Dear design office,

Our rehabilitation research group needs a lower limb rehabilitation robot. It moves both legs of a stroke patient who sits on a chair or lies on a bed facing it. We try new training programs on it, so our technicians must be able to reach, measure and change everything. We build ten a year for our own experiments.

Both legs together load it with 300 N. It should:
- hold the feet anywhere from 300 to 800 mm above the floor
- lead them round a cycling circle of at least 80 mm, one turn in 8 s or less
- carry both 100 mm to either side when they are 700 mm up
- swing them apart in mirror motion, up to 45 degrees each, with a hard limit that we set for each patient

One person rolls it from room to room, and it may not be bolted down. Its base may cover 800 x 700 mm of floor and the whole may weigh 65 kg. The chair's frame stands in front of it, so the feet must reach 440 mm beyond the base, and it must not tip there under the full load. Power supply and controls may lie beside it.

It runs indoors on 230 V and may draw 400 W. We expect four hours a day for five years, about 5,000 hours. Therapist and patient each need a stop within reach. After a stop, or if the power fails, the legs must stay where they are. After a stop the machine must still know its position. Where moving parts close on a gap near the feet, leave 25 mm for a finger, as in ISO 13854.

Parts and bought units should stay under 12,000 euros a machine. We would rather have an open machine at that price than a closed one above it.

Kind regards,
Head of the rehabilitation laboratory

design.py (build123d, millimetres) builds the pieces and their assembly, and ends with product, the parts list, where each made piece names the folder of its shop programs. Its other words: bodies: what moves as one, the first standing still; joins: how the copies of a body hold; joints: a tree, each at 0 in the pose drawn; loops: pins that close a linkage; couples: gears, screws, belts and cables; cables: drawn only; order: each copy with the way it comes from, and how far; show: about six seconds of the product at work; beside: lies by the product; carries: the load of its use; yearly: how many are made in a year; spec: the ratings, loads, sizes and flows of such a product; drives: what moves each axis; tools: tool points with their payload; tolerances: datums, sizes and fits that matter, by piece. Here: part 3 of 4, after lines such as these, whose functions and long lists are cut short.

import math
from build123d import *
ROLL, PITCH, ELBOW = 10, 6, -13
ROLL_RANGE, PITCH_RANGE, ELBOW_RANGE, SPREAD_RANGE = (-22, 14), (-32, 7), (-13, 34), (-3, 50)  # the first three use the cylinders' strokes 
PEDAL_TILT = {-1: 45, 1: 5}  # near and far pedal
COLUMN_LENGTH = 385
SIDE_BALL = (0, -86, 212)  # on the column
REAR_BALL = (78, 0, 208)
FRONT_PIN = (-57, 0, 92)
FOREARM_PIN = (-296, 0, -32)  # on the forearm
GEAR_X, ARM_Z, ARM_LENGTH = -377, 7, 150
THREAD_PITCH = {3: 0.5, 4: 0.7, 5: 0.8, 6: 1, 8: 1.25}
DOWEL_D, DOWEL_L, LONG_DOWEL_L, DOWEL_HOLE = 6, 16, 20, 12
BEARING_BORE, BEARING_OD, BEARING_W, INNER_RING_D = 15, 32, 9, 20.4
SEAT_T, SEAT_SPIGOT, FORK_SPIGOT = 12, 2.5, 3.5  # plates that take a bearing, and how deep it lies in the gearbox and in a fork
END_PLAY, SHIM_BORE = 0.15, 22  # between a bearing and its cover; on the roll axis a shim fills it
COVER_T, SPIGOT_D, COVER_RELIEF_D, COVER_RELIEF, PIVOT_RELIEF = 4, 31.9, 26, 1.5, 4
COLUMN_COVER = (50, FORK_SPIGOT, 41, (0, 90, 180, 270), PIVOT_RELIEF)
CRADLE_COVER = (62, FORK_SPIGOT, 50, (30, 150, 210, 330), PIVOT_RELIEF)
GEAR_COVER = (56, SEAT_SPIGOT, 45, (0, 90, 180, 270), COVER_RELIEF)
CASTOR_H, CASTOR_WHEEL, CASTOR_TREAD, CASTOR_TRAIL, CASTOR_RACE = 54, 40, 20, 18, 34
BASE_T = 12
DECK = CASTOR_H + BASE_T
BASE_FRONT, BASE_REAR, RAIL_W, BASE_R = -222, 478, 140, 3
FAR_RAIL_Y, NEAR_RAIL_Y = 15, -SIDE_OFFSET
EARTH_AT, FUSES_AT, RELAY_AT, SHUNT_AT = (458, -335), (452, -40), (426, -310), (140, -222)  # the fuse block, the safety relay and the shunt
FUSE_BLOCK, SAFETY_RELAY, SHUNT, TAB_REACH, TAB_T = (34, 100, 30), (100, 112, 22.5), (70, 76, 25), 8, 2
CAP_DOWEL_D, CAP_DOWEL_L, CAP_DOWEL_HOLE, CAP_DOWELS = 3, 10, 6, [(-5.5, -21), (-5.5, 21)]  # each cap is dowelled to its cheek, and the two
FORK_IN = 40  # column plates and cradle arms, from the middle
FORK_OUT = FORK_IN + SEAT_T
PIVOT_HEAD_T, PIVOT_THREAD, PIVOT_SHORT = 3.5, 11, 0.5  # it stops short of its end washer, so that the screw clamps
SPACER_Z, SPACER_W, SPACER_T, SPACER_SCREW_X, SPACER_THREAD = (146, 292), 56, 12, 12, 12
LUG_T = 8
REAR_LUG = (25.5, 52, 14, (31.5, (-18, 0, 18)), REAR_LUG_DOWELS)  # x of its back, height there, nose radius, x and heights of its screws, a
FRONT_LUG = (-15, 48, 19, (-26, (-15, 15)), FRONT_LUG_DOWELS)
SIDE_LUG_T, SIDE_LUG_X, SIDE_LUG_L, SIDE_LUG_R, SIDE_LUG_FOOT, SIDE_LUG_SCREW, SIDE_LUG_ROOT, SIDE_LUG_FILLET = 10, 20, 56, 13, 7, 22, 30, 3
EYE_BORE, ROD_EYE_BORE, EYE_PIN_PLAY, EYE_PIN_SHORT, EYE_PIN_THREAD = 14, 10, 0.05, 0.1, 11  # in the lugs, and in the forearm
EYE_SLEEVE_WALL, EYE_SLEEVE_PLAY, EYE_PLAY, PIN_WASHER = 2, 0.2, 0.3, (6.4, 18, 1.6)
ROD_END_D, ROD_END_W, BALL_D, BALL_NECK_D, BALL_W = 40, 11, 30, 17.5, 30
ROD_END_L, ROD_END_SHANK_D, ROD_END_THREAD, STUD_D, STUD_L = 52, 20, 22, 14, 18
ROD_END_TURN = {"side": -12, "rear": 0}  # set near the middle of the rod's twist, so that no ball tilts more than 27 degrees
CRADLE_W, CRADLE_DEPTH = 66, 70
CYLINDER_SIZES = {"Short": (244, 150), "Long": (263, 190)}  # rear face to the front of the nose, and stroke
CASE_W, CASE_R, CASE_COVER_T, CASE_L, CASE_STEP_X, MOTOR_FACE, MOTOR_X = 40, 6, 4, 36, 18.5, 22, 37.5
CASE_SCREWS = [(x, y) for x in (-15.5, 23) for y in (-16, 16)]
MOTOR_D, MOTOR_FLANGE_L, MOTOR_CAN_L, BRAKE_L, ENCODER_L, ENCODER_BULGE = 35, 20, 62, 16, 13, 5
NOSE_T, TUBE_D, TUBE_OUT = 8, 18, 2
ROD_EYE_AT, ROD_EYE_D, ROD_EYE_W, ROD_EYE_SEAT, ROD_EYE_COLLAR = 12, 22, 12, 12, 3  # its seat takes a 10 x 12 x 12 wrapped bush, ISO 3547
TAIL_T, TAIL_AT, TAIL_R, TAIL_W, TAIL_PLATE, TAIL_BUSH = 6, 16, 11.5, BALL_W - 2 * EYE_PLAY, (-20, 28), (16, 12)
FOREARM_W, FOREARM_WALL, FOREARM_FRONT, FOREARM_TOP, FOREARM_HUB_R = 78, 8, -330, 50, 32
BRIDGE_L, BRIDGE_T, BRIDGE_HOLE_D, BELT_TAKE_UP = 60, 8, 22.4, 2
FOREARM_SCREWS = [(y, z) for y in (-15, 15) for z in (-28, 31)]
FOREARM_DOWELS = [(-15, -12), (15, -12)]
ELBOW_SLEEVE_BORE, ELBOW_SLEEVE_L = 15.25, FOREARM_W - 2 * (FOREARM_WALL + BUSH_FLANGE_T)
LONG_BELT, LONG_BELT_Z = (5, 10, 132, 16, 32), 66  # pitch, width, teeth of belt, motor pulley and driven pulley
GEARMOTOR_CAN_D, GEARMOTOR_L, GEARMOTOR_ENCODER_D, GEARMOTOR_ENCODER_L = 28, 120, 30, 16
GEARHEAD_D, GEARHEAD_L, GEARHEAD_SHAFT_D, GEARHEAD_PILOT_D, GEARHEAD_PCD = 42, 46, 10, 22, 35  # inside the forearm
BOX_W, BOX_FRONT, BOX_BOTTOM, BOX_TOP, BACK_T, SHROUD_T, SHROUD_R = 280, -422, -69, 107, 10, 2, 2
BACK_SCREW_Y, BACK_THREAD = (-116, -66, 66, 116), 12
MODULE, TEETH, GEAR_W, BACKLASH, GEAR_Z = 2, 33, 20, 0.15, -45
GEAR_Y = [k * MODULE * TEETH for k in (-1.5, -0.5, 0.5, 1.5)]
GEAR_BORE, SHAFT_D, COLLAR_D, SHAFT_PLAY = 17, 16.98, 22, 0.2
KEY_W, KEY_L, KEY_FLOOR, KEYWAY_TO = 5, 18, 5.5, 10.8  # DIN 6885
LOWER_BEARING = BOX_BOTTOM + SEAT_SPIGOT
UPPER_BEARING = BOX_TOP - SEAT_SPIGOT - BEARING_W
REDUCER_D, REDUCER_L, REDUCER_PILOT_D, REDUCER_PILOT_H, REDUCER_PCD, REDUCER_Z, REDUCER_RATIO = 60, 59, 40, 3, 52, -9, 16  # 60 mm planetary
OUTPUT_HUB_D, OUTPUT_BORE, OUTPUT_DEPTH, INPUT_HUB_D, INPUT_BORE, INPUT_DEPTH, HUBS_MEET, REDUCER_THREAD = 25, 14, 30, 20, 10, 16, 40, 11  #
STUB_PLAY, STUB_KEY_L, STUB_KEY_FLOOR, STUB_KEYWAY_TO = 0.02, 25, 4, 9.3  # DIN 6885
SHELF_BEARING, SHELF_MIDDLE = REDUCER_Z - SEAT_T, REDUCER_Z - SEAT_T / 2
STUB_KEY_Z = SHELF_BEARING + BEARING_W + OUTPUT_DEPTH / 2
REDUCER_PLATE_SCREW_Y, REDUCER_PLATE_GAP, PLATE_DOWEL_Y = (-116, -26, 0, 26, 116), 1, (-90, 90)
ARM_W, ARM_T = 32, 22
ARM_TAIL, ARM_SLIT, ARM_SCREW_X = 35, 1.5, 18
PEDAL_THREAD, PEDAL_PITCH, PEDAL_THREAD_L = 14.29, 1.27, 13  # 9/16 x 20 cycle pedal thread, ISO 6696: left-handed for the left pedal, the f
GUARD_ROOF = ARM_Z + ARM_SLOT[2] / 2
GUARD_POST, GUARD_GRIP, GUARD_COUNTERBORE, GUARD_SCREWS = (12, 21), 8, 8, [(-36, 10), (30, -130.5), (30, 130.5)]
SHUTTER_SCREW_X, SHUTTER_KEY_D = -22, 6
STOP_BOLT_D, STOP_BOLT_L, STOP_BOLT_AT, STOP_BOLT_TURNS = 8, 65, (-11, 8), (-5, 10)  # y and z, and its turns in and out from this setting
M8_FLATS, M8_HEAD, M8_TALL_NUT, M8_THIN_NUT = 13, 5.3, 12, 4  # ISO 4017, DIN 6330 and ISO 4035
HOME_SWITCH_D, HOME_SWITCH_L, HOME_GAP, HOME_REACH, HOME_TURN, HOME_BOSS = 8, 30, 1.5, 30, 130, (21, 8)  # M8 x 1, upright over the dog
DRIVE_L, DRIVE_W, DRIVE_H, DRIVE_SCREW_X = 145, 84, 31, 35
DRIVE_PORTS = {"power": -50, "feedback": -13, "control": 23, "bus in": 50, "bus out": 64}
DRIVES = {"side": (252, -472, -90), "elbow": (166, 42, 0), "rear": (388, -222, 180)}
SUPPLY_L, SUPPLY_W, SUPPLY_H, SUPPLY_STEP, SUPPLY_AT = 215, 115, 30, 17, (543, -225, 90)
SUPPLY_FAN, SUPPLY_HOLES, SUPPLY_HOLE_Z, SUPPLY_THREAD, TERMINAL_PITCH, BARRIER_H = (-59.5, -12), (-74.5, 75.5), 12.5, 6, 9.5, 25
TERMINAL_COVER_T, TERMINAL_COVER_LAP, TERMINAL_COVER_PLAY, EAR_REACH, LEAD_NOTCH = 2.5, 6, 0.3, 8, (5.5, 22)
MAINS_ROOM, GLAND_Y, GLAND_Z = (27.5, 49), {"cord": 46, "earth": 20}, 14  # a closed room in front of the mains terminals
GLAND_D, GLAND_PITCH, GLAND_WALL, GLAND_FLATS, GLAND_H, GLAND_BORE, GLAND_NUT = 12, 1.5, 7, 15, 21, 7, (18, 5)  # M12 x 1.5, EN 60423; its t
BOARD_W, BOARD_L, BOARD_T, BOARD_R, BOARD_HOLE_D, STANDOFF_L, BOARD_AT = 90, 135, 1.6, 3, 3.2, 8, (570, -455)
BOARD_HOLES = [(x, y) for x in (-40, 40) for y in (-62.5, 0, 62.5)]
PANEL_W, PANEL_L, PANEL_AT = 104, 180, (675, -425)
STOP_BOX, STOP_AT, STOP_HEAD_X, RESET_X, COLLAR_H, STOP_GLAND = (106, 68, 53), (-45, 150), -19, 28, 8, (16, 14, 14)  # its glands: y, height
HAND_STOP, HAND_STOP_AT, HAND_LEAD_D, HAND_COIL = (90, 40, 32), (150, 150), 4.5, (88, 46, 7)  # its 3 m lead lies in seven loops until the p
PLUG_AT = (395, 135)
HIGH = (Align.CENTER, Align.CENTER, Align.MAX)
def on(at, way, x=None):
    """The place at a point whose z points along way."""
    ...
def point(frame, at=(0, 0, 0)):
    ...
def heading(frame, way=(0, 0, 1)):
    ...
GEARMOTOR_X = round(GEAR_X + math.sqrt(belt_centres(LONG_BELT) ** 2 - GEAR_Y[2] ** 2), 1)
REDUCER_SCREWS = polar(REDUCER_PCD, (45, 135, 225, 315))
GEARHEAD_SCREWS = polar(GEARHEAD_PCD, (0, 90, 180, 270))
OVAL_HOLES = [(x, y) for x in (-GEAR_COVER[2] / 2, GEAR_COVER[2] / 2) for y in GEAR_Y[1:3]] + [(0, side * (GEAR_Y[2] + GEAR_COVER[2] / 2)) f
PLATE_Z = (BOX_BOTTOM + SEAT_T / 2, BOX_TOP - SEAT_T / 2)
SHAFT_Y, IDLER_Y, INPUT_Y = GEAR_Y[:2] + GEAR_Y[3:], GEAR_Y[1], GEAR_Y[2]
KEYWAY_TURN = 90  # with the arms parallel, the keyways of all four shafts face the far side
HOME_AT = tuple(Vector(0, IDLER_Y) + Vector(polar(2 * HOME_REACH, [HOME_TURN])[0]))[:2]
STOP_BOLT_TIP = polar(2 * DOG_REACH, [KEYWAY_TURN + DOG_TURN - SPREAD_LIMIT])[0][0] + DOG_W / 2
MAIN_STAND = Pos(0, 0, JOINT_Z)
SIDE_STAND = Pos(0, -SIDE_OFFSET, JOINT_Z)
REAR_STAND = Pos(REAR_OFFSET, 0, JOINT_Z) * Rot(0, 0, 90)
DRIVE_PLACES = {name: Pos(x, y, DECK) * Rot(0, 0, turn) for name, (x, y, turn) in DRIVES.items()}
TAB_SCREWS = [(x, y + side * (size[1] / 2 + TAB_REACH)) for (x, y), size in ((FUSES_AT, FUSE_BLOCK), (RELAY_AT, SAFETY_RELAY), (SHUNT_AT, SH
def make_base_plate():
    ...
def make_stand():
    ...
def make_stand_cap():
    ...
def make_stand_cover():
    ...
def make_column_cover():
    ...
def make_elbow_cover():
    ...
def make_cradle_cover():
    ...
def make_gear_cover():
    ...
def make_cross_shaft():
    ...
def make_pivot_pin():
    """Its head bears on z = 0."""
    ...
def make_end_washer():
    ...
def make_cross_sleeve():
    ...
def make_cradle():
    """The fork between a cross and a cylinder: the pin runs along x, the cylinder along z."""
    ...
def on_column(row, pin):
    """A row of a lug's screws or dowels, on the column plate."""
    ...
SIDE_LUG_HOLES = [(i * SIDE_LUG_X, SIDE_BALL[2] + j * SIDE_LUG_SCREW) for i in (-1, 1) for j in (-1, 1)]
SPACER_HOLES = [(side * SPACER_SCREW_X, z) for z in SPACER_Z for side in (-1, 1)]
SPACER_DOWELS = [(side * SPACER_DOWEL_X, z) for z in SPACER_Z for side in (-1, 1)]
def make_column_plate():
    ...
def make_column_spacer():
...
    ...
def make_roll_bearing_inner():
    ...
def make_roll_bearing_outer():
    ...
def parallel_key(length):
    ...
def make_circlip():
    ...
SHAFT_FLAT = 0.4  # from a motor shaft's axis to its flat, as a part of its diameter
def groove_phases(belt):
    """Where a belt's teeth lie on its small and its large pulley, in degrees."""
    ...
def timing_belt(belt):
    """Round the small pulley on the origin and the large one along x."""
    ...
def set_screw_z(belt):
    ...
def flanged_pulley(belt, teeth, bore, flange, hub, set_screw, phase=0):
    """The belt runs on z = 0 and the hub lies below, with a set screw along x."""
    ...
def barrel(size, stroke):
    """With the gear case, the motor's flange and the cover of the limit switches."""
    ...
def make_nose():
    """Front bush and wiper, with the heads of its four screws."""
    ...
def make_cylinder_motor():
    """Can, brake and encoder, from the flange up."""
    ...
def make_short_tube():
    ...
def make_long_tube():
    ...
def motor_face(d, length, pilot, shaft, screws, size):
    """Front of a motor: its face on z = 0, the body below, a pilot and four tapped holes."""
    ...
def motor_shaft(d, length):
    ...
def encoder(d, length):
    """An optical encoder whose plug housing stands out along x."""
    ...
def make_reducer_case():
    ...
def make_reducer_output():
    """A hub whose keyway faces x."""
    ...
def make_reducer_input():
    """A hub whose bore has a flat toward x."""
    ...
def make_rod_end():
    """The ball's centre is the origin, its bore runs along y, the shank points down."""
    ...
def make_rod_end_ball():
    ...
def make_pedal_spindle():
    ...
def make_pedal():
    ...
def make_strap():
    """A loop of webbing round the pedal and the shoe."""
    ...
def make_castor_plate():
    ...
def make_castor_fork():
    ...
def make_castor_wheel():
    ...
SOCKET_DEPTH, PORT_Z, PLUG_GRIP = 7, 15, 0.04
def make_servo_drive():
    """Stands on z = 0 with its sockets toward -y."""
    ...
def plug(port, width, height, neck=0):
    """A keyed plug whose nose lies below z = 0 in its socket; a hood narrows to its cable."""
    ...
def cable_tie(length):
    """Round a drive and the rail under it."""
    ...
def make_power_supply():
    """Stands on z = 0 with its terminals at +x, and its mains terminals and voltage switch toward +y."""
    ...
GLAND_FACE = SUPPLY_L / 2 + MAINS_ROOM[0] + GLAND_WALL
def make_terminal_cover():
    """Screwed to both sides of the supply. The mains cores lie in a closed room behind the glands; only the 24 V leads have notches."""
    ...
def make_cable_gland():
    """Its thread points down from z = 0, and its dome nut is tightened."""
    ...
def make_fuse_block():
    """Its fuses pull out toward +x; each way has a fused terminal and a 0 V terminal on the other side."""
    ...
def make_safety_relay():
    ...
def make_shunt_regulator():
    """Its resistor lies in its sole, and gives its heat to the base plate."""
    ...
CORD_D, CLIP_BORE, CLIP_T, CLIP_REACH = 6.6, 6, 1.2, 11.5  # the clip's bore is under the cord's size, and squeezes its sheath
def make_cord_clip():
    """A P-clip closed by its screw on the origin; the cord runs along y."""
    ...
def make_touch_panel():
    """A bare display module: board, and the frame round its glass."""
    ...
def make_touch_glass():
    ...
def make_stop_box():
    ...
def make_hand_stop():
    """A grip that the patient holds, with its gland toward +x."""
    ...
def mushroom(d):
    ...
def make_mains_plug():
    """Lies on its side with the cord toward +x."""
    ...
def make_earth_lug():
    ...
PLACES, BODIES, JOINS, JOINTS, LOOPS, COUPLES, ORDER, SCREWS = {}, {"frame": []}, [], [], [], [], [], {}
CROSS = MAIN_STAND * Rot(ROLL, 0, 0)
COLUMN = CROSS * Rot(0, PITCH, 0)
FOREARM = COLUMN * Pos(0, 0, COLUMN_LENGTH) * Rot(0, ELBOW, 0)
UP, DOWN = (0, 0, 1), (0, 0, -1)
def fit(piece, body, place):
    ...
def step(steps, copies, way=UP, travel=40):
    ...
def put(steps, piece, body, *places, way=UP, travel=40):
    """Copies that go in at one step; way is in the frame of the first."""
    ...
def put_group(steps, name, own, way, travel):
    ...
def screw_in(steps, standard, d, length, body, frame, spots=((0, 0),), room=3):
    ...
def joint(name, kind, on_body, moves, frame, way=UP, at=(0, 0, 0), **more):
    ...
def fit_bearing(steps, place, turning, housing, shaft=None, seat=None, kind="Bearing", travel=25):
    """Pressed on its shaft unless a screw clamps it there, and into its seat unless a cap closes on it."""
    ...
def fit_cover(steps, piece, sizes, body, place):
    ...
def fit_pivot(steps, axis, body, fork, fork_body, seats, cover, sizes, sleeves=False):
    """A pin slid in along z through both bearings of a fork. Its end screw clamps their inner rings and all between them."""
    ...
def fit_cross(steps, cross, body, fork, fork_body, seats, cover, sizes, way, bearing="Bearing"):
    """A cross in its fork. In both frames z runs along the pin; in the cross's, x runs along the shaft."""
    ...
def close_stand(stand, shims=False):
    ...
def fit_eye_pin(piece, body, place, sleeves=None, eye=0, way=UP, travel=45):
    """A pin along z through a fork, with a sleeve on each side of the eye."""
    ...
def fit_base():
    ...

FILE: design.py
def fit_column():
    steps, flat = [], COLUMN * Rot(90, 0, 0)
    put(steps, "Column plate", "column", flat * Pos(0, 0, -FORK_IN - SEAT_T / 2))
    put(steps, "Column spacer", "column", *[flat * Pos(0, z) for z in SPACER_Z])
    put(steps, "Column plate", "column", flat * Pos(0, 0, FORK_IN + SEAT_T / 2))
    for side in (1, -1):
        face, plate = flat * on((0, 0, side * FORK_OUT), (0, 0, side)), "Column plate-2" if side > 0 else "Column plate-1"
        for dowel in put(steps, "Long dowel", "column", *[face * Pos(x, side * z, -LONG_DOWEL_L) for x, z in SPACER_DOWELS], travel=25):
            JOINS.append([dowel, plate, "press"])
        screw_in(steps, "ISO7380", 5, 20, "column", face, [(x, side * z) for x, z in SPACER_HOLES])
        for piece, lug, pin, turn in (("Rear lug", REAR_LUG, REAR_BALL, 180), ("Front lug", FRONT_LUG, FRONT_PIN, 0)):
            for dowel in put(steps, "Long dowel", "column", *[face * Pos(x, side * z, LUG_T - LONG_DOWEL_L) for x, z in on_column(lug[4], pin)], travel=25):
                JOINS.append([dowel, plate, "press"])
            put(steps, piece, "column", face * Pos(pin[0], side * pin[2]) * Rot(0, 0, turn), travel=15)  # bare metal on bare metal
            screw_in(steps, "ISO7380", 5, 20, "column", face * Pos(0, 0, LUG_T), [(x, side * z) for x, z in on_column(lug[3], pin)])
    put(steps, "Side lug", "column", *[COLUMN * Pos(SIDE_BALL) * on((x, 0, 0), (1, 0, 0), (0, 1, 0)) for x in (-SIDE_LUG_X, SIDE_LUG_X)], way=(-1, 0, 0), travel=15)
    screw_in(steps, "ISO4762", 4, 16, "column", flat * Pos(0, 0, FORK_OUT + SIDE_LUG_FOOT), SIDE_LUG_HOLES)
    fit_cross(steps, CROSS * Rot(90, 0, 0), "main cross", flat, "column", ("Column plate-2", "Column plate-1"), "Column cover", COLUMN_COVER, heading(COLUMN, DOWN), "Roll bearing")
    put_group(ORDER, "column", steps, UP, 70)
    close_stand(MAIN_STAND, shims=True)
    joint("roll", "hinge", "frame", "main cross", MAIN_STAND, (1, 0, 0), range=[v - ROLL for v in ROLL_RANGE])
    joint("pitch", "hinge", "main cross", "column", CROSS, (0, 1, 0), range=[v - PITCH for v in PITCH_RANGE])
    joint("elbow", "hinge", "column", "forearm", FOREARM, (0, 1, 0), range=[v - ELBOW for v in ELBOW_RANGE])


CYLINDERS = {}


def fit_cylinder(name, frame, kind, tube_end):
    """One electric cylinder, with its rod's shoulder at this z. Gives the first step of its group."""
    steps, case, rod_body, (size, stroke) = [], f"{name} cylinder", f"{name} rod", CYLINDER_SIZES[kind]
    parts = (("barrel", case, (0, 0, 0)), ("tube", rod_body, (0, 0, tube_end)), ("nose", case, (0, 0, size - NOSE_T)), ("motor", case, (MOTOR_X, 0, MOTOR_FACE + MOTOR_FLANGE_L)))
    body, tube, *_ = step(steps, [fit(f"{kind} {part}", owner, frame * Pos(at)) for part, owner, at in parts], heading(frame))
    out = tube_end - size - TUBE_OUT
    joint(f"{name} stroke", "slide", case, rod_body, frame, at=(0, 0, size), range=[-out, stroke - out])
    CYLINDERS[name] = {"frame": frame, "barrel": body, "tube": tube}
    return steps


def fit_column_cylinder(name, stand, ball, pin_way):
    """A cylinder between a gimbal on the base and a ball joint on the column."""
    centre, target = point(stand), point(COLUMN, ball)
    along = (target - centre).normalized()
    second = heading(stand, (1, 0, 0)).cross(along).normalized()
    cradle, cross = on(centre, along, second), on(centre, second, heading(stand, (1, 0, 0)))
    frame, reach = cradle * Pos(0, 0, CRADLE_DEPTH), (target - centre).length - CRADLE_DEPTH
    steps = fit_cylinder(name, frame, "Short", reach - ROD_END_L)
    pin = COLUMN * on(ball, pin_way)
    eye, _ = step(steps, [fit("Rod end", f"{name} rod", frame * Pos(0, 0, reach) * Rot(0, 0, ROD_END_TURN[name])), fit("Rod end ball", "column", pin)], along, 25)
    JOINS.append([eye, CYLINDERS[name]["tube"], "glue"])  # thread locker; the eye is backed off up to half a turn to its angle
    fork = put(steps, "Cradle", f"{name} cylinder", cradle, way=DOWN, travel=10)
    screw_in(steps, "ISO4762", 4, 25, f"{name} cylinder", frame * Pos(0, 0, -SEAT_T) * Rot(180, 0, 0), CASE_SCREWS)
    fit_cross(steps, cross, f"{name} cross", cradle * on((0, 0, 0), (1, 0, 0), UP), f"{name} cylinder", (fork, fork), "Cradle cover", CRADLE_COVER, -along)
    rise = heading(pin).cross(heading(stand, (0, 1, 0))).normalized()  # square to the pin, so that the ball drops between its lugs
    put_group(ORDER, f"{name} cylinder", steps, rise * math.copysign(1, rise.Z), 50)
    close_stand(stand)
    JOINTS.insert(3, {"name": f"{name} swing", "type": "hinge", "on": f"{name} cross", "moves": f"{name} cylinder", "at": list(centre), "axis": list(second)})
    JOINTS.insert(3, {"name": f"{name} lift", "type": "hinge", "on": "frame", "moves": f"{name} cross", "at": list(centre), "axis": list(heading(stand, (1, 0, 0)))})
    LOOPS.append({"between": [f"{name} rod", "column"], "type": "ball", "at": list(target), "axis": list(heading(pin))})
    return pin


def fit_elbow_cylinder():
    tail, eye, across = point(COLUMN, FRONT_PIN), point(FOREARM, FOREARM_PIN), heading(COLUMN, (0, 1, 0))
    along = (eye - tail).normalized()
    frame, reach = on(tail, along, along.cross(across)) * Pos(0, 0, TAIL_AT), (eye - tail).length - TAIL_AT
    steps = fit_cylinder("elbow", frame, "Long", reach - ROD_EYE_AT)
    bracket = put(steps, "Tail bracket", "elbow cylinder", frame, way=DOWN, travel=10)
    screw_in(steps, "ISO4762", 4, 16, "elbow cylinder", frame * Pos(0, 0, -TAIL_T) * Rot(180, 0, 0), CASE_SCREWS)
    for side in (1, -1):
        JOINS.append([put(steps, "Tail bush", "elbow cylinder", frame * on((0, side * (TAIL_W / 2 - TAIL_BUSH[1]), -TAIL_AT), (0, side, 0)), travel=15), bracket, "press"])
    JOINS.append([put(steps, "Eye bush", "elbow rod", frame * on((0, -ROD_EYE_W / 2, reach), (0, 1, 0)), travel=15), CYLINDERS["elbow"]["tube"], "press"])
    put_group(ORDER, "elbow cylinder", steps, along, 60)
    fit_eye_pin("Lug pin", "column", COLUMN * on(FRONT_PIN, (0, 1, 0)), "Lug sleeve", BALL_W, heading(COLUMN, DOWN), 30)
    JOINTS.insert(3, {"name": "elbow swing", "type": "hinge", "on": "column", "moves": "elbow cylinder", "at": list(tail), "axis": list(across)})
    LOOPS.append({"between": ["elbow rod", "forearm"], "at": list(eye), "axis": list(across)})


SHAFT_BODIES = ("near arm", "idler", "far arm")
BELT_TURN = math.degrees(math.atan2(INPUT_Y, GEAR_X - GEARMOTOR_X))
BACK = FOREARM * on((FOREARM_FRONT, 0, 0), (1, 0, 0), (0, 1, 0))
HOME_SWITCH = FOREARM * Pos(GEAR_X, 0, 0) * Pos(*HOME_AT, ARM_Z + ARM_T / 2 + HOME_GAP)
PULLEY_TURN = BELT_TURN + groove_phases(LONG_BELT)[1]


def fit_gear(steps, body, axis):
    put(steps, "Key", body, axis * on((KEY_FLOOR, 0, GEAR_Z + GEAR_W / 2), (1, 0, 0), UP), travel=10)
    put(steps, "Gear", body, axis * Pos(0, 0, GEAR_Z), way=DOWN, travel=50)
    put(steps, "Circlip", body, axis * Pos(0, 0, GEAR_Z - 1), way=DOWN, travel=30)


def fit_plate(steps, screws, z):
    """Dowels and screws through the gearbox's back into the edge of a plate."""
    for dowel in put(steps, "Long dowel", "forearm", *[BACK * Pos(y, z, -LONG_DOWEL_L) for y in PLATE_DOWEL_Y], travel=25):
        JOINS.append([dowel, "Gearbox back-1", "press"])
    screw_in(steps, "ISO10642", 4, 20, "forearm", BACK, [(y, z) for y in screws])


def fit_end_bearing(steps, line, y, way, body, shaft=None):
    """Pressed into the top or the bottom plate, and onto a shaft while its other end is open and stands on the anvil."""
    z, plate = (BOX_TOP, "Bearing plate-2") if way == UP else (BOX_BOTTOM, "Bearing plate-1")
    fit_bearing(steps, line * on((0, y, z), way) * Pos(0, 0, -SEAT_SPIGOT - BEARING_W), body, "forearm", shaft, plate)


def fit_reducer(line):
    """The reducer on its plate, with the input shaft and its gear below."""
    steps, face = [], line * Pos(0, INPUT_Y, REDUCER_Z)
    axis, turned = (line * Pos(0, INPUT_Y, 0) * Rot(0, 0, turn) for turn in (KEYWAY_TURN, PULLEY_TURN))
    shaft = put(steps, "Input shaft", "input", axis)
    plate = put(steps, "Reducer plate", "forearm", line * Pos(0, 0, REDUCER_Z), travel=50)
    fit_bearing(steps, axis * Pos(0, 0, SHELF_BEARING), "input", "forearm", shaft, plate, travel=50)
    put(steps, "Long key", "input", axis * on((STUB_KEY_FLOOR, 0, STUB_KEY_Z), (1, 0, 0), UP), travel=8)
    _, fast, slow = step(steps, [fit("Reducer case", "forearm", face), fit("Reducer input", "reducer", turned * Pos(0, 0, REDUCER_Z)), fit("Reducer output", "input", axis * Pos(0, 0, REDUCER_Z))], heading(face))
    screw_in(steps, "ISO7380", 5, 20, "forearm", face * on((0, 0, -SEAT_T), DOWN), REDUCER_SCREWS)
    fit_gear(steps, "input", axis)
    joint("input", "hinge", "forearm", "input", axis)
    joint("reducer", "hinge", "forearm", "reducer", face, at=(0, 0, REDUCER_L))
    COUPLES.append({"follows": "input", "drive": "spread", "ratio": 1, "between": ["Gear-4", "Gear-3"]})
    COUPLES.append({"follows": "idler", "drive": "input", "ratio": -1, "between": ["Gear-2", "Gear-4"]})
    COUPLES.append({"follows": "near arm", "drive": "idler", "ratio": -1, "between": ["Gear-1", "Gear-2"]})
    COUPLES.append({"follows": "reducer", "drive": "input", "ratio": REDUCER_RATIO, "between": [fast, slow], "unit": True})
    return steps


def fit_top_plate(line):
    """The pulley's shaft and its bearing are pressed together in the plate on the bench, so that no press force reaches the reducer."""
    steps, turned = [], line * Pos(0, INPUT_Y, 0) * Rot(0, 0, PULLEY_TURN)
    pulley_at = turned * Pos(0, 0, LONG_BELT_Z)
    shaft = put(steps, "Pulley shaft", "reducer", turned)
    plate = put(steps, "Bearing plate", "forearm", line * Pos(0, 0, PLATE_Z[1]), travel=20)
    fit_bearing(steps, line * Pos(0, INPUT_Y, UPPER_BEARING), "reducer", "forearm", shaft, plate)
    put(steps, "Driven pulley", "reducer", pulley_at, way=DOWN, travel=45)
    put(steps, "Set screw M4", "reducer", pulley_at * on((SHAFT_FLAT * INPUT_BORE - STUB_PLAY + 5, 0, set_screw_z(LONG_BELT)), (1, 0, 0)), travel=10)
    return steps


def fit_guard(line):
    """The guard, with the home switch between its two nuts."""
    steps, boss = [], line * Pos(*HOME_AT, GUARD_ROOF)
    put(steps, "Finger guard", "forearm", line)
    put(steps, "Thin nut M8", "forearm", boss, way=DOWN, travel=10)
    put(steps, "Home switch", "forearm", HOME_SWITCH, travel=15)
    put(steps, "Thin nut M8", "forearm", boss * Pos(0, 0, HOME_BOSS[1]), travel=25)
    return steps


def fit_stop_bolt():
    """Through the forearm's front wall and the gearbox's back. Its tall nut stands clear of the screw heads round it, and takes a spanner from the forearm's open underside."""
    wall, pitch = BACK * Pos(*STOP_BOLT_AT, FOREARM_WALL), THREAD_PITCH[STOP_BOLT_D]
    bench, turns_in, turns_out = [], *STOP_BOLT_TURNS
    put(bench, "Stop bolt", "stop bolt", BACK * Pos(*STOP_BOLT_AT, GEAR_X + STOP_BOLT_TIP + STOP_BOLT_L - FOREARM_FRONT))
    nut = put(bench, "Stop nut", "stop nut", wall, way=DOWN, travel=STOP_BOLT_L)
    put_group(ORDER, "stop bolt", bench, heading(wall), STOP_BOLT_L)
    joint("stop bolt", "screw", "forearm", "stop bolt", wall, pitch=pitch, range=[360 * turns_in, 360 * turns_out], after={"stop nut": -360 * turns_in}, holds_by=[nut, "Forearm-1"])
    joint("stop nut", "screw", "stop bolt", "stop nut", wall, pitch=pitch, range=[0, -360 * turns_in], holds_by=[nut, "Forearm-1"])


def fit_gearbox():
    steps, line, shafts = [], FOREARM * Pos(GEAR_X, 0, 0), []
    axes = {body: line * Pos(0, y, 0) * Rot(0, 0, KEYWAY_TURN) for body, y in zip(SHAFT_BODIES, SHAFT_Y)}
    put(steps, "Gearbox back", "forearm", BACK)
    for dowel in put(steps, "Dowel", "forearm", *[BACK * Pos(y, z, -DOWEL_L / 2) for y, z in FOREARM_DOWELS], travel=20):
        JOINS.append([dowel, "Gearbox back-1", "press"])
    put(steps, "Bearing plate", "forearm", line * Pos(0, 0, PLATE_Z[0]), way=DOWN, travel=20)
    fit_plate(steps, BACK_SCREW_Y, PLATE_Z[0])
    fit_end_bearing(steps, line, INPUT_Y, DOWN, "input")
    for (body, axis), y in zip(axes.items(), SHAFT_Y):
        bench = []
        shafts.append(put(bench, "Gear shaft", body, axis))
        put(bench, "Key", body, axis * on((KEY_FLOOR, 0, ARM_Z), (1, 0, 0), UP), travel=10)
        fit_gear(bench, body, axis)
        put_group(steps, body, bench, heading(FOREARM), 70)
        fit_end_bearing(steps, line, y, DOWN, body, shafts[-1])
        joint("spread" if body == "far arm" else body, "hinge", "forearm", body, axis, DOWN if body == "far arm" else UP, **({"range": list(SPREAD_RANGE), "after": {"stop bolt": 360 * STOP_BOLT_TURNS[1]}} if body == "far arm" else {}))
    put_group(steps, "reducer", fit_reducer(line), heading(FOREARM), 160)
    fit_plate(steps, REDUCER_PLATE_SCREW_Y, SHELF_MIDDLE)
    clamp = line * on((0, INPUT_Y, LOWER_BEARING), DOWN)
    put(steps, "End washer", "input", clamp, travel=10)
    screw_in(steps, "ISO10642", 5, 12, "input", clamp * Pos(0, 0, PIVOT_HEAD_T))
    for piece, body, y in (("Pedal arm", "near arm", GEAR_Y[0]), ("Left pedal arm", "far arm", GEAR_Y[3])):
        bench = []
        put(bench, piece, body, line * Pos(0, y, ARM_Z))
        screw_in(bench, "ISO4762", 5, 25, body, line * on((ARM_SCREW_X, y + ARM_W / 2 - 5.5, ARM_Z), (0, 1, 0)))  # tightened once the arm is on its shaft
        put(bench, "Shutter", body, line * Pos(0, y, ARM_Z), way=DOWN, travel=30)
        screw_in(bench, "ISO10642", 3, 10, body, line * on((SHUTTER_SCREW_X, y, ARM_Z + SHUTTER_FOOT), DOWN))
        put_group(steps, f"{body} clamp", bench, heading(FOREARM), 120)
    put(steps, "Stop dog", "idler", axes["idler"] * Pos(0, 0, ARM_Z - ARM_T / 2), travel=115)
    put(steps, "Set screw M4", "idler", axes["idler"] * on((0, SHAFT_D / 2 + 5, ARM_Z), (0, 1, 0)), travel=10)
    put_group(steps, "guard", fit_guard(line), heading(FOREARM), 120)
    screw_in(steps, "ISO4762", 4, 16, "forearm", line * Pos(0, 0, REDUCER_Z + GUARD_GRIP), GUARD_SCREWS, room=30)
    steps.append({"put": [fit("Mirror belt", "forearm", FOREARM * Pos(GEARMOTOR_X, 0, LONG_BELT_Z) * Rot(0, 0, BELT_TURN))], "in_place": "threaded"})  # an endless belt, through the window; it lies slack until the pulley is down in its loop
    put_group(steps, "top plate", fit_top_plate(line), heading(FOREARM), 75)
    fit_plate(steps, BACK_SCREW_Y, PLATE_Z[1])
    for body, y, shaft in zip(SHAFT_BODIES, SHAFT_Y, shafts):
        fit_end_bearing(steps, line, y, UP, body, shaft)
    for z, way in ((BOX_TOP, UP), (BOX_BOTTOM, DOWN)):  # the covers go on once every bearing is in
        for y in (GEAR_Y[0], GEAR_Y[3]):
            fit_cover(steps, "Gear cover", GEAR_COVER, "forearm", line * on((0, y, z), way))
        put(steps, "Oval cover", "forearm", line * on((0, 0, z), way), travel=15)
        screw_in(steps, "ISO10642", 3, 10, "forearm", line * on((0, 0, z), way) * Pos(0, 0, COVER_T), OVAL_HOLES)
    put(steps, "Shroud", "forearm", FOREARM, way=(-1, 0, 0), travel=215)
    for place in SHROUD_SCREWS:
        screw_in(steps, "ISO7380", 3, 8, "forearm", FOREARM * place)
    return steps


def fit_forearm():
    steps = []
    arm = put(steps, "Forearm", "forearm", FOREARM)
    bushes = [put(steps, "Elbow bush", "forearm", FOREARM * on((0, side * (FOREARM_W / 2 - FOREARM_WALL), 0), (0, side, 0)), way=DOWN, travel=12) for side in (1, -1)]
    JOINS.extend([bush, arm, "press"] for bush in bushes)
    put_group(steps, "gearbox", fit_gearbox(), heading(FOREARM, (-1, 0, 0)), 30)
    screw_in(steps, "ISO4762", 6, 20, "forearm", BACK * Pos(0, 0, FOREARM_WALL), FOREARM_SCREWS)
    face = FOREARM * Pos(GEARMOTOR_X, 0, FOREARM_TOP - BRIDGE_T)
    turned = face * Rot(0, 0, BELT_TURN + groove_phases(LONG_BELT)[0])
    unit = [fit("Gearhead", "forearm", face), fit("Gearhead shaft", "mirror rotor", turned), fit("Mirror motor", "forearm", face * Pos(0, 0, -GEARHEAD_L)), fit("Mirror encoder", "forearm", face * Pos(0, 0, -GEARMOTOR_L) * Rot(0, 0, 180))]
    step(steps, unit, heading(FOREARM, DOWN), 130)
    put(steps, "Washer M4", "forearm", *[face * Pos(x, y, BRIDGE_T) for x, y in GEARHEAD_SCREWS], travel=10)
    screw_in(steps, "ISO7380", 4, 16, "forearm", face * Pos(0, 0, BRIDGE_T + 0.8), GEARHEAD_SCREWS)
    pulley_at = turned * Pos(0, 0, LONG_BELT_Z - FOREARM_TOP + BRIDGE_T)
    put(steps, "Drive pulley", "mirror rotor", pulley_at, travel=30)
    put(steps, "Set screw M4", "mirror rotor", pulley_at * on((SHAFT_FLAT * GEARHEAD_SHAFT_D + 5, 0, set_screw_z(LONG_BELT)), (1, 0, 0)), travel=10)
    joint("mirror motor", "hinge", "forearm", "mirror rotor", face)
    COUPLES.append({"follows": "mirror motor", "drive": "reducer", "between": ["Drive pulley-1", "Driven pulley-1"], "belt": "Mirror belt-1"})
    put_group(ORDER, "forearm", steps, heading(FOREARM), 80)

    axis = FOREARM * Rot(90, 0, 0)
    step(ORDER, [fit("Elbow sleeve", "forearm", axis * Pos(0, 0, -ELBOW_SLEEVE_L / 2))], heading(FOREARM), 65)
    fit_pivot(ORDER, axis, "forearm", COLUMN * Pos(0, 0, COLUMN_LENGTH) * Rot(90, 0, 0), "column", ("Column plate-2", "Column plate-1"), "Elbow cover", COLUMN_COVER)
    fit_eye_pin("Forearm pin", "forearm", FOREARM * on(FOREARM_PIN, (0, 1, 0)), "Forearm sleeve", ROD_EYE_W + 0.2, heading(FOREARM), 110)
    fit_stop_bolt()


PEDALS = {side: FOREARM * on((GEAR_X - ARM_LENGTH, side * (GEAR_Y[3] + ARM_W / 2), ARM_Z), (0, side, 0)) * Rot(0, 0, side * tilt) for side, tilt in PEDAL_TILT.items()}


def fit_pedals():
    for side, name in ((-1, "near"), (1, "far")):
        place = PEDALS[side]
        spindle, pedal = step(ORDER, [fit("Pedal spindle", f"{name} arm", place), fit("Pedal", f"{name} pedal", place)], heading(place), 20)
        strap = fit("Strap", f"{name} pedal", place)
        ORDER.append({"put": [strap], "in_place": "threaded"})
        JOINS.append([strap, pedal, "tie"])  # closed by its hook-and-loop ends
        joint(f"{name} pedal", "hinge", f"{name} arm", f"{name} pedal", place, slack=True)  # spins freely on its own bearings


SUPPLY = Pos(*SUPPLY_AT[:2], 0) * Rot(0, 0, SUPPLY_AT[2])
BOARD = Pos(*BOARD_AT, STANDOFF_L)
FUSES, RELAY, REGULATOR = (on((*at, CASTOR_H), DOWN) for at in (FUSES_AT, RELAY_AT, SHUNT_AT))
CORD_CLIP, BARE_EAR = (SUPPLY * on((SUPPLY_HOLES[1], side * (SUPPLY_W / 2 + TERMINAL_COVER_T), SUPPLY_HOLE_Z), (0, side, 0), DOWN) for side in (1, -1))  # a clip on one ear takes a pull on the cord before its gland does
GLANDS = {name: SUPPLY * on((GLAND_FACE, y, GLAND_Z), (1, 0, 0), (0, 0, 1)) for name, y in GLAND_Y.items()}
PLUGS = {"power": "Power plug", "feedback": "Feedback plug", "control": "Control plug", "bus in": "Bus plug", "bus out": "Bus plug"}
BUS_END = ("side", "bus out")  # the last socket of the CAN chain takes its terminator
NEAR_TIE = (DRIVES["side"][1] - DRIVE_L / 2, NEAR_RAIL_Y + RAIL_W / 2)


def socket(drive, port):
    return DRIVE_PLACES[drive] * on((DRIVE_PORTS[port], -DRIVE_W / 2, PORT_Z), (0, -1, 0))


def fit_glands():
    """Both nuts go in by the opening behind the cord's gland."""
    steps = []
    put(steps, "Terminal cover", "frame", SUPPLY)
    for name in ("earth", "cord"):
        nut = fit("Gland nut", "frame", GLANDS[name] * Pos(0, 0, -GLAND_WALL))
        moves = [(-2 * GLAND_WALL, 0, 0), (0, GLAND_Y["cord"] - GLAND_Y[name], 0), (-SUPPLY_W / 2, 0, 0)]
        steps.append({"put": [nut], "path": [[round(v, 6) for v in heading(SUPPLY, move)] for move in moves if any(move)]})
        put(steps, "Cable gland", "frame", GLANDS[name], travel=12)
    return steps


def fit_electrics():
    for name, place in DRIVE_PLACES.items():
        drive = put(ORDER, "Servo drive", "frame", place)
        screw_in(ORDER, "ISO7380", 4, 16, "frame", place * Pos(0, 0, -BASE_T) * Rot(180, 0, 0), [(-DRIVE_SCREW_X, 0), (DRIVE_SCREW_X, 0)])
        for port, piece in PLUGS.items():
            if (name, port) == BUS_END:
                piece = "Bus terminator"
            JOINS.append([put(ORDER, piece, "frame", socket(name, port), travel=70 if name == "elbow" else 12), drive, "press"])  # held by its jack screws or latch
    tie = fit("Cable tie", "frame", Pos(DRIVES["side"][0], sum(NEAR_TIE) / 2, CASTOR_H + (BASE_T + DRIVE_H) / 2))
    ORDER.append({"put": [tie], "in_place": "tied"})
    JOINS.append([tie, "Servo drive-1", "tie"])
    put(ORDER, "Earth lug", "frame", Pos(*EARTH_AT, DECK))  # on a patch that is left bare
    put(ORDER, "Spring washer", "frame", Pos(*EARTH_AT, DECK + 1.6), travel=10)
    screw_in(ORDER, "ISO7380", 4, 10, "frame", Pos(*EARTH_AT, DECK + 2.5))
    put(ORDER, "Fuse block", "frame", FUSES, travel=10)
    put(ORDER, "Safety relay", "frame", RELAY, travel=10)
    put(ORDER, "Shunt regulator", "frame", REGULATOR, travel=10)  # on a patch that is left bare
    tabs = [on((x, y, CASTOR_H - TAB_T), DOWN) for x, y in TAB_SCREWS]
    put(ORDER, "Washer M4", "frame", *tabs, travel=10)
    screw_in(ORDER, "ISO7380", 4, 10, "frame", on((0, 0, CASTOR_H - TAB_T - 0.8), DOWN), [(x, -y) for x, y in TAB_SCREWS])
    bench, grip = [], 2 * CLIP_T + 0.2
    put(bench, "Power supply", "frame", SUPPLY)
    put_group(bench, "terminal cover", fit_glands(), heading(SUPPLY, (1, 0, 0)), 45)  # it slides along the cord once the cores are wired
    put(bench, "Cord clip", "frame", CORD_CLIP, travel=10)
    for seat, length in ((CORD_CLIP * Pos(0, 0, grip), 10), (BARE_EAR, 8)):
        put(bench, "Washer M4", "frame", seat, travel=10)
        screw_in(bench, "ISO7380", 4, length, "frame", seat * Pos(0, 0, 0.8))
    put_group(ORDER, "supply", bench, (1, 0, 0), 40)
    put(ORDER, "Standoff", "frame", *[Pos(BOARD_AT) * Pos(spot) for spot in BOARD_HOLES])
    put(ORDER, "Controller board", "frame", BOARD)
    screw_in(ORDER, "ISO7380", 3, 8, "frame", BOARD * Pos(0, 0, BOARD_T), BOARD_HOLES)
    step(ORDER, [fit("Touch panel", "frame", Pos(PANEL_AT)), fit("Touch glass", "frame", Pos(PANEL_AT))])
    top = STOP_BOX[2] + COLLAR_H
    step(ORDER, [fit(piece, "frame", Pos(STOP_AT) * Pos(x, 0, z)) for piece, x, z in (("Stop box", 0, 0), ("Stop head", STOP_HEAD_X, top), ("Reset button", RESET_X, top))])
    step(ORDER, [fit(piece, "frame", Pos(HAND_STOP_AT) * Pos(x, 0, z)) for piece, x, z in (("Hand stop", 0, 0), ("Hand stop head", STOP_HEAD_X, HAND_STOP[2] + COLLAR_H))])
    put(ORDER, "Mains plug", "frame", Pos(*PLUG_AT, 18.5))


fit_base()
fit_column()
fit_eye_pin("Side pin", "column", fit_column_cylinder("side", SIDE_STAND, SIDE_BALL, (-1, 0, 0)))
fit_eye_pin("Lug pin", "column", fit_column_cylinder("rear", REAR_STAND, REAR_BALL, (0, 1, 0)), "Lug sleeve", BALL_W, heading(COLUMN, (1, 0, 0)))
fit_elbow_cylinder()
fit_forearm()
fit_pedals()
fit_electrics()


def copies(piece, shape):
    return [place * shape for place in PLACES[piece]]

if __name__ == "__main__":
    assembly = Compound(children=[
        *copies("Base plate", make_base_plate()),  # Base plate
        *copies("Castor plate", make_castor_plate()),  # Castor plate
        *copies("Castor fork", make_castor_fork()),  # Castor fork
        *copies("Castor wheel", make_castor_wheel()),  # Castor wheel
        *copies("Washer M6", ring(6.4, 12, 1.6)),  # Washer M6
        *copies("Lock nut", make_lock_nut()),  # Lock nut
        *copies("Dowel", rod(DOWEL_D, DOWEL_L)),  # Dowel
        *copies("Stand", make_stand()),  # Stand
        *copies("Cap dowel", rod(CAP_DOWEL_D, CAP_DOWEL_L)),  # Cap dowel
        *copies("Column plate", make_column_plate()),  # Column plate
        *copies("Column spacer", make_column_spacer()),  # Column spacer
        *copies("Long dowel", rod(DOWEL_D, LONG_DOWEL_L)),  # Long dowel
        *copies("Rear lug", make_rear_lug()),  # Rear lug
        *copies("Front lug", make_front_lug()),  # Front lug
        *copies("Side lug", make_side_lug()),  # Side lug
        *copies("Cross shaft", make_cross_shaft()),  # Cross shaft
        *copies("Pivot pin", make_pivot_pin()),  # Pivot pin
        *copies("End washer", make_end_washer()),  # End washer
        *copies("Cross sleeve", make_cross_sleeve()),  # Cross sleeve
        *copies("Bearing inner", ring(BEARING_BORE, INNER_RING_D, BEARING_W)),  # Bearing inner
        *copies("Bearing outer", outer_ring(INNER_RING_D + 0.4, BEARING_OD, BEARING_W)),  # Bearing outer
        *copies("Roll bearing inner", make_roll_bearing_inner()),  # Roll bearing inner
        *copies("Roll bearing outer", make_roll_bearing_outer()),  # Roll bearing outer
        *copies("Shim", ring(SHIM_BORE, SPIGOT_D, END_PLAY)),  # Shim
        *copies("Column cover", make_column_cover()),  # Column cover
        *copies("Stand cap", make_stand_cap()),  # Stand cap
        *copies("Stand cover", make_stand_cover()),  # Stand cover
        *copies("Short barrel", barrel(*CYLINDER_SIZES["Short"])),  # Short barrel
        *copies("Short tube", make_short_tube()),  # Short tube
        *copies("Short nose", make_nose()),  # Short nose
        *copies("Short motor", make_cylinder_motor()),  # Short motor
        *copies("Rod end", make_rod_end()),  # Rod end
        *copies("Rod end ball", make_rod_end_ball()),  # Rod end ball
        *copies("Cradle", make_cradle()),  # Cradle
        *copies("Cradle cover", make_cradle_cover()),  # Cradle cover
        *copies("Side pin", make_side_pin()),  # Side pin
        *copies("Pin washer", ring(*PIN_WASHER)),  # Pin washer
        *copies("Lug sleeve", make_lug_sleeve()),  # Lug sleeve
        *copies("Lug pin", make_lug_pin()),  # Lug pin
        *copies("Long barrel", barrel(*CYLINDER_SIZES["Long"])),  # Long barrel
        *copies("Long tube", make_long_tube()),  # Long tube
        *copies("Long nose", make_nose()),  # Long nose
        *copies("Long motor", make_cylinder_motor()),  # Long motor
        *copies("Tail bracket", make_tail_bracket()),  # Tail bracket
        *copies("Tail bush", ring(EYE_BORE, *TAIL_BUSH)),  # Tail bush
        *copies("Eye bush", ring(ROD_EYE_BORE, ROD_EYE_SEAT, ROD_EYE_W)),  # Eye bush
        *copies("Forearm", make_forearm()),  # Forearm
        *copies("Elbow bush", make_elbow_bush()),  # Elbow bush
        *copies("Elbow sleeve", make_elbow_sleeve()),  # Elbow sleeve
        *copies("Gearbox back", make_gearbox_back()),  # Gearbox back
        *copies("Bearing plate", make_bearing_plate()),  # Bearing plate
        *copies("Gear shaft", make_gear_shaft()),  # Gear shaft
        *copies("Key", parallel_key(KEY_L)),  # Key
        *copies("Long key", parallel_key(STUB_KEY_L)),  # Long key
        *copies("Gear", make_gear()),  # Gear
        *copies("Circlip", make_circlip()),  # Circlip
        *copies("Reducer plate", make_reducer_plate()),  # Reducer plate
        *copies("Reducer case", make_reducer_case()),  # Reducer case
        *copies("Reducer input", make_reducer_input()),  # Reducer input
        *copies("Reducer output", make_reducer_output()),  # Reducer output
        *copies("Input shaft", make_input_shaft()),  # Input shaft
        *copies("Pulley shaft", make_pulley_shaft()),  # Pulley shaft
        *copies("Driven pulley", flanged_pulley(LONG_BELT, LONG_BELT[4], INPUT_BORE, 54, 19, 4)),  # Driven pulley
        *copies("Set screw M4", rod(4, 5, HIGH)),  # Set screw M4
        *copies("Pedal arm", make_pedal_arm()),  # Pedal arm
        *copies("Left pedal arm", make_left_pedal_arm()),  # Left pedal arm
        *copies("Shutter", make_shutter()),  # Shutter
        *copies("Stop dog", make_stop_dog()),  # Stop dog
        *copies("Finger guard", make_finger_guard()),  # Finger guard
        *copies("Stop bolt", make_stop_bolt()),  # Stop bolt
        *copies("Stop nut", hexagon(M8_FLATS, STOP_BOLT_D, M8_TALL_NUT)),  # Stop nut
        *copies("Mirror belt", timing_belt(LONG_BELT)),  # Mirror belt
        *copies("Gear cover", make_gear_cover()),  # Gear cover
        *copies("Oval cover", make_oval_cover()),  # Oval cover
        *copies("Home switch", rod(HOME_SWITCH_D, HOME_SWITCH_L)),  # Home switch
        *copies("Thin nut M8", hexagon(M8_FLATS, HOME_SWITCH_D, M8_THIN_NUT)),  # Thin nut M8
        *copies("Shroud", make_shroud()),  # Shroud
        *copies("Gearhead", motor_face(GEARHEAD_D, GEARHEAD_L, GEARHEAD_PILOT_D, GEARHEAD_SHAFT_D, GEARHEAD_SCREWS, 4)),  # Gearhead
        *copies("Gearhead shaft", motor_shaft(GEARHEAD_SHAFT_D, 32)),  # Gearhead shaft
        *copies("Mirror motor", rod(GEARMOTOR_CAN_D, GEARMOTOR_L - GEARHEAD_L, HIGH)),  # Mirror motor
        *copies("Mirror encoder", encoder(GEARMOTOR_ENCODER_D, GEARMOTOR_ENCODER_L)),  # Mirror encoder
        *copies("Washer M4", ring(4.3, 9, 0.8)),  # Washer M4
        *copies("Drive pulley", flanged_pulley(LONG_BELT, LONG_BELT[3], GEARHEAD_SHAFT_D, 28, 19, 4)),  # Drive pulley
        *copies("Elbow cover", make_elbow_cover()),  # Elbow cover
        *copies("Forearm sleeve", make_forearm_sleeve()),  # Forearm sleeve
        *copies("Forearm pin", make_forearm_pin()),  # Forearm pin
        *copies("Pedal spindle", make_pedal_spindle()),  # Pedal spindle
        *copies("Pedal", make_pedal()),  # Pedal
        *copies("Strap", make_strap()),  # Strap
        *copies("Servo drive", make_servo_drive()),  # Servo drive
        *copies("Power plug", plug("power", 32, 14)),  # Power plug
        *copies("Feedback plug", plug("feedback", 31, 15, 13)),  # Feedback plug
        *copies("Control plug", plug("control", 39, 15, 15)),  # Control plug
        *copies("Bus plug", plug("bus in", 13, 11, 7)),  # Bus plug
        *copies("Bus terminator", plug("bus out", 13, 11)),  # Bus terminator
        *copies("Cable tie", cable_tie(NEAR_TIE[1] - NEAR_TIE[0])),  # Cable tie
        *copies("Earth lug", make_earth_lug()),  # Earth lug
        *copies("Spring washer", make_spring_washer()),  # Spring washer
        *copies("Fuse block", make_fuse_block()),  # Fuse block
        *copies("Safety relay", make_safety_relay()),  # Safety relay
        *copies("Shunt regulator", make_shunt_regulator()),  # Shunt regulator
        *copies("Cord clip", make_cord_clip()),  # Cord clip
        *copies("Power supply", make_power_supply()),  # Power supply
        *copies("Terminal cover", make_terminal_cover()),  # Terminal cover
        *copies("Cable gland", make_cable_gland()),  # Cable gland
        *copies("Gland nut", hexagon(GLAND_NUT[0], GLAND_D, GLAND_NUT[1])),  # Gland nut
        *copies("Standoff", make_standoff()),  # Standoff
        *copies("Controller board", make_controller_board()),  # Controller board
        *copies("Touch panel", make_touch_panel()),  # Touch panel
        *copies("Touch glass", make_touch_glass()),  # Touch glass
        *copies("Stop box", make_stop_box()),  # Stop box
        *copies("Stop head", mushroom(40)),  # Stop head
        *copies("Reset button", rod(22, 2)),  # Reset button
        *copies("Hand stop", make_hand_stop()),  # Hand stop
        *copies("Hand stop head", mushroom(30)),  # Hand stop head
        *copies("Mains plug", make_mains_plug()),  # Mains plug
        *copies("Button screw M6x25", make_screw(*SCREWS["Button screw M6x25"])),  # Button screw M6x25
        *copies("Cap screw M6x20", make_screw(*SCREWS["Cap screw M6x20"])),  # Cap screw M6x20
        *copies("Button screw M5x20", make_screw(*SCREWS["Button screw M5x20"])),  # Button screw M5x20
        *copies("Cap screw M4x16", make_screw(*SCREWS["Cap screw M4x16"])),  # Cap screw M4x16
        *copies("Sunk screw M3x10", make_screw(*SCREWS["Sunk screw M3x10"])),  # Sunk screw M3x10
        *copies("Cap screw M4x25", make_screw(*SCREWS["Cap screw M4x25"])),  # Cap screw M4x25
        *copies("Button screw M6x10", make_screw(*SCREWS["Button screw M6x10"])),  # Button screw M6x10
        *copies("Sunk screw M4x20", make_screw(*SCREWS["Sunk screw M4x20"])),  # Sunk screw M4x20
        *copies("Sunk screw M5x12", make_screw(*SCREWS["Sunk screw M5x12"])),  # Sunk screw M5x12
        *copies("Cap screw M5x25", make_screw(*SCREWS["Cap screw M5x25"])),  # Cap screw M5x25
        *copies("Button screw M3x8", make_screw(*SCREWS["Button screw M3x8"])),  # Button screw M3x8
        *copies("Button screw M4x16", make_screw(*SCREWS["Button screw M4x16"])),  # Button screw M4x16
        *copies("Button screw M4x10", make_screw(*SCREWS["Button screw M4x10"])),  # Button screw M4x10
        *copies("Button screw M4x8", make_screw(*SCREWS["Button screw M4x8"])),  # Button screw M4x8
    ])

GREY = "#b9bcb4 paint"


def made(piece, material="aluminium 6061-T6", finish=GREY, **more):
    return {piece: {"folder": piece.lower().replace(" ", "_"), "material": material, "finish": finish, **more}}


def unit(name, material, finish, grams, *threads, **more):
    return {"bought": name, "material": material, "finish": finish, "grams": grams, **({"threads": list(threads)} if threads else {}), **more}


def thread(male, d, pitch, start, end):
    return {"male": male, "d": d, "pitch": pitch, "from": list(start), "to": list(end)}


def along_z(male, d, pitch, low, high):
    return thread(male, d, pitch, (0, 0, low), (0, 0, high))


def face_threads(screws, d):
    return [thread(False, d, THREAD_PITCH[d], (x, y, 0), (x, y, -2 * d - 1)) for x, y in screws]


def set_screw_thread(belt, d, start, end):
    return thread(False, d, THREAD_PITCH[d], (start, 0, set_screw_z(belt)), (end, 0, set_screw_z(belt)))


CYLINDER = "electric cylinder, folded, 24 V 130 W brushless motor wound for 7 A, spur gears, 12 x 4 ball screw of 8.8 kN, 2120 N rated, 2650 N peak, 60 mm/s, stroke {}, with spring brake, multi-turn absolute encoder, limit switches and end buffers"
GEARMOTOR = "planetary gear motor, 42 mm head, 24 V 40 W, 49:1, 1.6 N m rated, 2.2 N m peak, 165 rpm, output on ball bearings for 360 N of side load, with spring brake and 500-line encoder"
REDUCER = "planetary gearbox 60 mm, 16:1, 44 N m rated, 70 N m peak, hollow output 14 with keyway, input bore 10"
POWER = "enclosed power supply 24 V 350 W, 14.6 A, 215 x 115 x 30, with fuse and fan, for motor loads: 200 % peak for 5 s (LRS-350N2 type)"
CASTOR = "swivel castor with wheel and swivel brake, 40 x 20, polyurethane tread, plate 62 x 46, 70 kg"
ROLL_BEARING = "sealed angular contact ball bearing 7002, 15 x 32 x 9, 40 degrees, 3.2 kN static"
ROD_END = "high-misalignment female rod end M14, bore 14, 30 degrees"
PEDAL = "platform cycle pedal, 9/16 x 20, one of a right-hand and left-hand pair"
PANEL = "7 inch serial touch display module, 5 V 2.5 W"
STOP = "emergency stop station 106 x 68 with two cable glands, 40 mm head, 2 NC, and reset button, 1 NO, 6 A at 24 V"
PENDANT = "hand-held emergency stop pendant, 30 mm head, 2 NC, 3 A at 24 V, with 3 m four-core lead"

PIECES = {
    **made("Base plate", "mild steel S235", "#26272b paint"),
    **{name: entry for piece in ("Stand", "Stand cap", "Stand cover", "Column cover", "Elbow cover", "Cradle cover", "Gear cover", "Oval cover", "Cradle", "Column plate", "Column spacer", "Rear lug", "Front lug", "Side lug", "Forearm", "Gearbox back", "Bearing plate", "Reducer plate", "Tail bracket") for name, entry in made(piece).items()},
    **{name: entry for piece in ("Pedal arm", "Left pedal arm") for name, entry in made(piece, threads=[thread(False, PEDAL_THREAD, PEDAL_PITCH, (-ARM_LENGTH, -ARM_W / 2, 0), (-ARM_LENGTH, ARM_W / 2, 0))]).items()},
    **made("Shroud", "aluminium 5052-H32"),
    **{name: entry for piece in ("Cross shaft", "Pivot pin", "Gear shaft", "Input shaft", "Pulley shaft", "Lug pin", "Side pin", "Forearm pin", "Elbow bush", "Stop dog") for name, entry in made(piece, "alloy steel 42CrMo4", "blackened steel").items()},
    **{name: entry for piece in ("Cross sleeve", "Elbow sleeve", "Lug sleeve", "Forearm sleeve", "End washer") for name, entry in made(piece, "free-cutting steel 11SMnPb30", "blackened steel").items()},
    **made("Gear", "case-hardening steel 16MnCr5", "steel"),
    **made("Shutter", "PA12", "black plastic"),
    **made("Finger guard", "PA12", "black plastic"),
    **made("Terminal cover", "ABS V0", "black plastic"),
    **made("Controller board", "FR4", "green"),
    "Bearing inner": {"bought": "BEARING 6002", "finish": "steel"},
    "Bearing outer": {"bought": "BEARING 6002", "finish": "steel"},
    "Roll bearing inner": unit(ROLL_BEARING, "bearing steel", "steel", 10),
    "Roll bearing outer": unit(ROLL_BEARING, "bearing steel", "steel", 21),
    "Shim": unit("shim ring 22 x 32 x 0.15, steel, DIN 988", "steel", "bright steel", 0.5),
    "Rod end": unit(ROD_END, "steel", "zinc steel", 95, along_z(False, STUD_D, 2, -ROD_END_L, ROD_END_THREAD - ROD_END_L)),
    "Rod end ball": unit(ROD_END, "bearing steel", "chrome", 80),
    "Pin washer": unit("large or penny washer ISO7093 M6, 18 x 1.6, zinc steel", "mild steel", "blackened steel", 2.8),
    "Tail bush": unit("wrapped composite bush 14 x 16 x 12", "mild steel strip with sintered bronze and PTFE lining", "tin-plated steel", 4),
    "Eye bush": unit("wrapped composite bush 10 x 12 x 12", "mild steel strip with sintered bronze and PTFE lining", "tin-plated steel", 3.1),
    "Gearhead": unit(GEARMOTOR, "steel", "steel", 340, *face_threads(GEARHEAD_SCREWS, 4)),
    "Gearhead shaft": unit(GEARMOTOR, "steel", "steel", 25),
    "Mirror motor": unit(GEARMOTOR, "steel", "zinc steel", 240),
    "Mirror encoder": unit(GEARMOTOR, "PBT", "black plastic", 20),
    "Drive pulley": unit("flanged toothed pulley with set screw hub, AT5, 16 teeth, 10 mm belt, bore 10 with a flat", "steel C45", "zinc steel", 50, set_screw_thread(LONG_BELT, 4, 4, 9.5)),
    "Driven pulley": unit("flanged toothed pulley with set screw hub, AT5, 32 teeth, 10 mm belt, bore 10 with a flat", "aluminium 6061", "aluminium", 75, set_screw_thread(LONG_BELT, 4, 4, 9.5)),
    "Reducer case": unit(REDUCER, "steel", "black paint", 850, *[thread(False, 5, 0.8, (x, y, 0), (x, y, REDUCER_THREAD)) for x, y in REDUCER_SCREWS]),
    "Reducer input": unit(REDUCER, "steel", "steel", 35),
    "Reducer output": unit(REDUCER, "steel", "steel", 120),
    "Mirror belt": unit("high-strength timing belt AT5, 10 wide, endless, 660 long, 132 teeth, steel cords", "TPU", "white plastic", 22, flexible=True),
    "Key": unit("parallel key DIN6885 A 5 x 5 x 18, steel C45", "steel C45", "bright steel", 3.3),
    "Long key": unit("parallel key DIN6885 A 5 x 5 x 25, steel C45", "steel C45", "bright steel", 4.7),
    "Circlip": unit("shaft circlip DIN 471 17 x 1, groove 16.2 x 1.1", "spring steel", "blackened spring steel", 1, flexible=True),
    "Home switch": unit("flush inductive proximity switch M8 x 1, 24 V, NPN, 3 mm on steel, three-core lead", "brass", "nickel", 12, along_z(True, HOME_SWITCH_D, 1, 0, HOME_SWITCH_L)),
    "Pedal spindle": unit(PEDAL, "steel", "blackened steel", 75, along_z(True, PEDAL_THREAD, PEDAL_PITCH, -PEDAL_THREAD_L, 0)),
    "Pedal": unit(PEDAL, "PA6-GF30", "black plastic", 100),
    "Strap": unit("hook-and-loop pedal strap, 40 mm webbing", "fabric", "black fabric", 25),
    "Castor plate": unit(CASTOR, "steel", "black paint", 60),
    "Castor fork": unit(CASTOR, "steel", "black paint", 85),
    "Castor wheel": unit(CASTOR, "polyurethane on PA6", "black plastic", 28),
    "Servo drive": unit("CANopen servo drive 20 to 55 V, 10 A, 20 A peak, with safe torque off and brake output", "aluminium", "#1f4fa8 paint", 430, *[thread(False, 4, 0.7, (x, 0, 0), (x, 0, 6)) for x in (-DRIVE_SCREW_X, DRIVE_SCREW_X)]),
    "Power plug": unit("plug-in terminal block, 6 poles, 5 mm, 15 A", "PA6", "green plastic", 10),
    "Feedback plug": unit("D-sub plug, 15 pins, with hood", "ABS", "#9fb0c4 plastic", 20),
    "Control plug": unit("D-sub plug, 26 pins, with hood", "ABS", "#9fb0c4 plastic", 25),
    "Bus plug": unit("RJ45 plug with boot", "PC", "light grey plastic", 3),
    "Bus terminator": unit("RJ45 CAN terminator plug, 120 ohm across pins 1 and 2, CiA 303-1", "PC", "light grey plastic", 4),
    "Cable tie": unit("cable tie 4.8 x 450", "PA6", "white plastic", 3, flexible=True),
    "Earth lug": unit("bare ring terminal 2.5 mm2, M4", "copper, tinned", "tin", 1.2),
    "Spring washer": unit("spring lock washer M4, DIN 127 B, 4.1 x 7.6 x 0.9", "zinc steel", "zinc steel", 0.2),
    "Fuse block": unit("blade fuse block, 6 ways with 0 V bus, 32 V 65 A, with four 10 A fuses, one 5 A and one 3 A", "PBT", "black plastic", 130),
    "Safety relay": unit("two-channel safety relay 24 V, monitored reset, 4 NO 6 A, 100 x 112 x 22.5, with screw tabs", "PA6", "yellow plastic", 200),
    "Shunt regulator": unit("shunt regulator for 24 V servo drives, on at 26.5 V, with its 3.3 ohm resistor, 100 W on a metal plate, 210 W peak, 70 x 76 x 25, with screw tabs", "aluminium", "black paint", 190),
    "Cord clip": unit("nylon P-clip 6 mm, 10 wide, M4, black", "PA6", "black plastic", 0.7, flexible=True),
    "Power supply": unit(POWER, "aluminium", "aluminium", 760, *[thread(False, 4, 0.7, *[(SUPPLY_HOLES[1], side * (SUPPLY_W / 2 - depth), SUPPLY_HOLE_Z) for depth in (0, SUPPLY_THREAD)]) for side in (-1, 1)]),
    "Cable gland": unit("black nylon cable gland with strain relief, M12 x 1.5, for 3.5 to 7 mm, 15 across flats", "PA6", "black plastic", 4, along_z(True, GLAND_D, GLAND_PITCH, -GLAND_WALL, 0)),
    "Gland nut": unit("nylon locknut M12 x 1.5, 18 across flats, 5 thick", "PA6", "black plastic", 1, along_z(False, GLAND_D, GLAND_PITCH, 0, GLAND_NUT[1])),
    "Standoff": unit("hexagon standoff M3 x 8, female-female, 5.5 across flats, brass", "brass", "brass", 1.4, along_z(False, 3, 0.5, 0, STANDOFF_L)),
    "Touch panel": unit(PANEL, "FR4 and steel", "light grey steel", 170),
    "Touch glass": unit(PANEL, "glass", "#4a4d52 plastic", 60),
    "Stop box": unit(STOP, "ABS", "yellow plastic", 190),
    "Stop head": unit(STOP, "PA6", "red plastic", 14),
    "Reset button": unit(STOP, "PA6", "blue plastic", 1),
    "Hand stop": unit(PENDANT, "ABS", "yellow plastic", 95),
    "Hand stop head": unit(PENDANT, "PA6", "red plastic", 8),
    "Mains plug": unit("mains plug with earth, 10 A, 2 m cord 3 x 1 mm2", "PVC", "black plastic", 60),
    "Dowel": {"bought": f"ISO2338 {DOWEL_D}x{DOWEL_L}"},
    "Cap dowel": {"bought": f"ISO2338 {CAP_DOWEL_D}x{CAP_DOWEL_L}"},
    "Washer M6": {"bought": "ISO7089 M6", "finish": "zinc steel"},
    "Long dowel": {"bought": f"ISO2338 {DOWEL_D}x{LONG_DOWEL_L}"},
    "Washer M4": {"bought": "ISO7089 M4", "finish": "zinc steel"},
    "Lock nut": {"bought": "ISO7040 M6", "finish": "zinc steel"},
    "Thin nut M8": {"bought": "ISO4035 M8x1"},
    "Stop bolt": {"bought": f"ISO4017 M{STOP_BOLT_D}x{STOP_BOLT_L}", "finish": "zinc steel"},
    "Stop nut": unit(f"tall hexagon nut DIN 6330 M{STOP_BOLT_D}, {M8_FLATS} across flats, {M8_TALL_NUT} high", "steel", "zinc steel", 9, along_z(False, STOP_BOLT_D, THREAD_PITCH[STOP_BOLT_D], 0, M8_TALL_NUT)),
    "Set screw M4": {"bought": "ISO4026 M4x5"},
    **{piece: {"bought": f"{standard} M{d}x{length}", "finish": "blackened steel" if (d, length) == (6, 10) else "zinc steel"} for piece, (standard, d, length) in SCREWS.items()},
}
PIECES["Button screw M6x10"]["bought"] += " with thread lock"  # these alone keep the eye pins in their forks
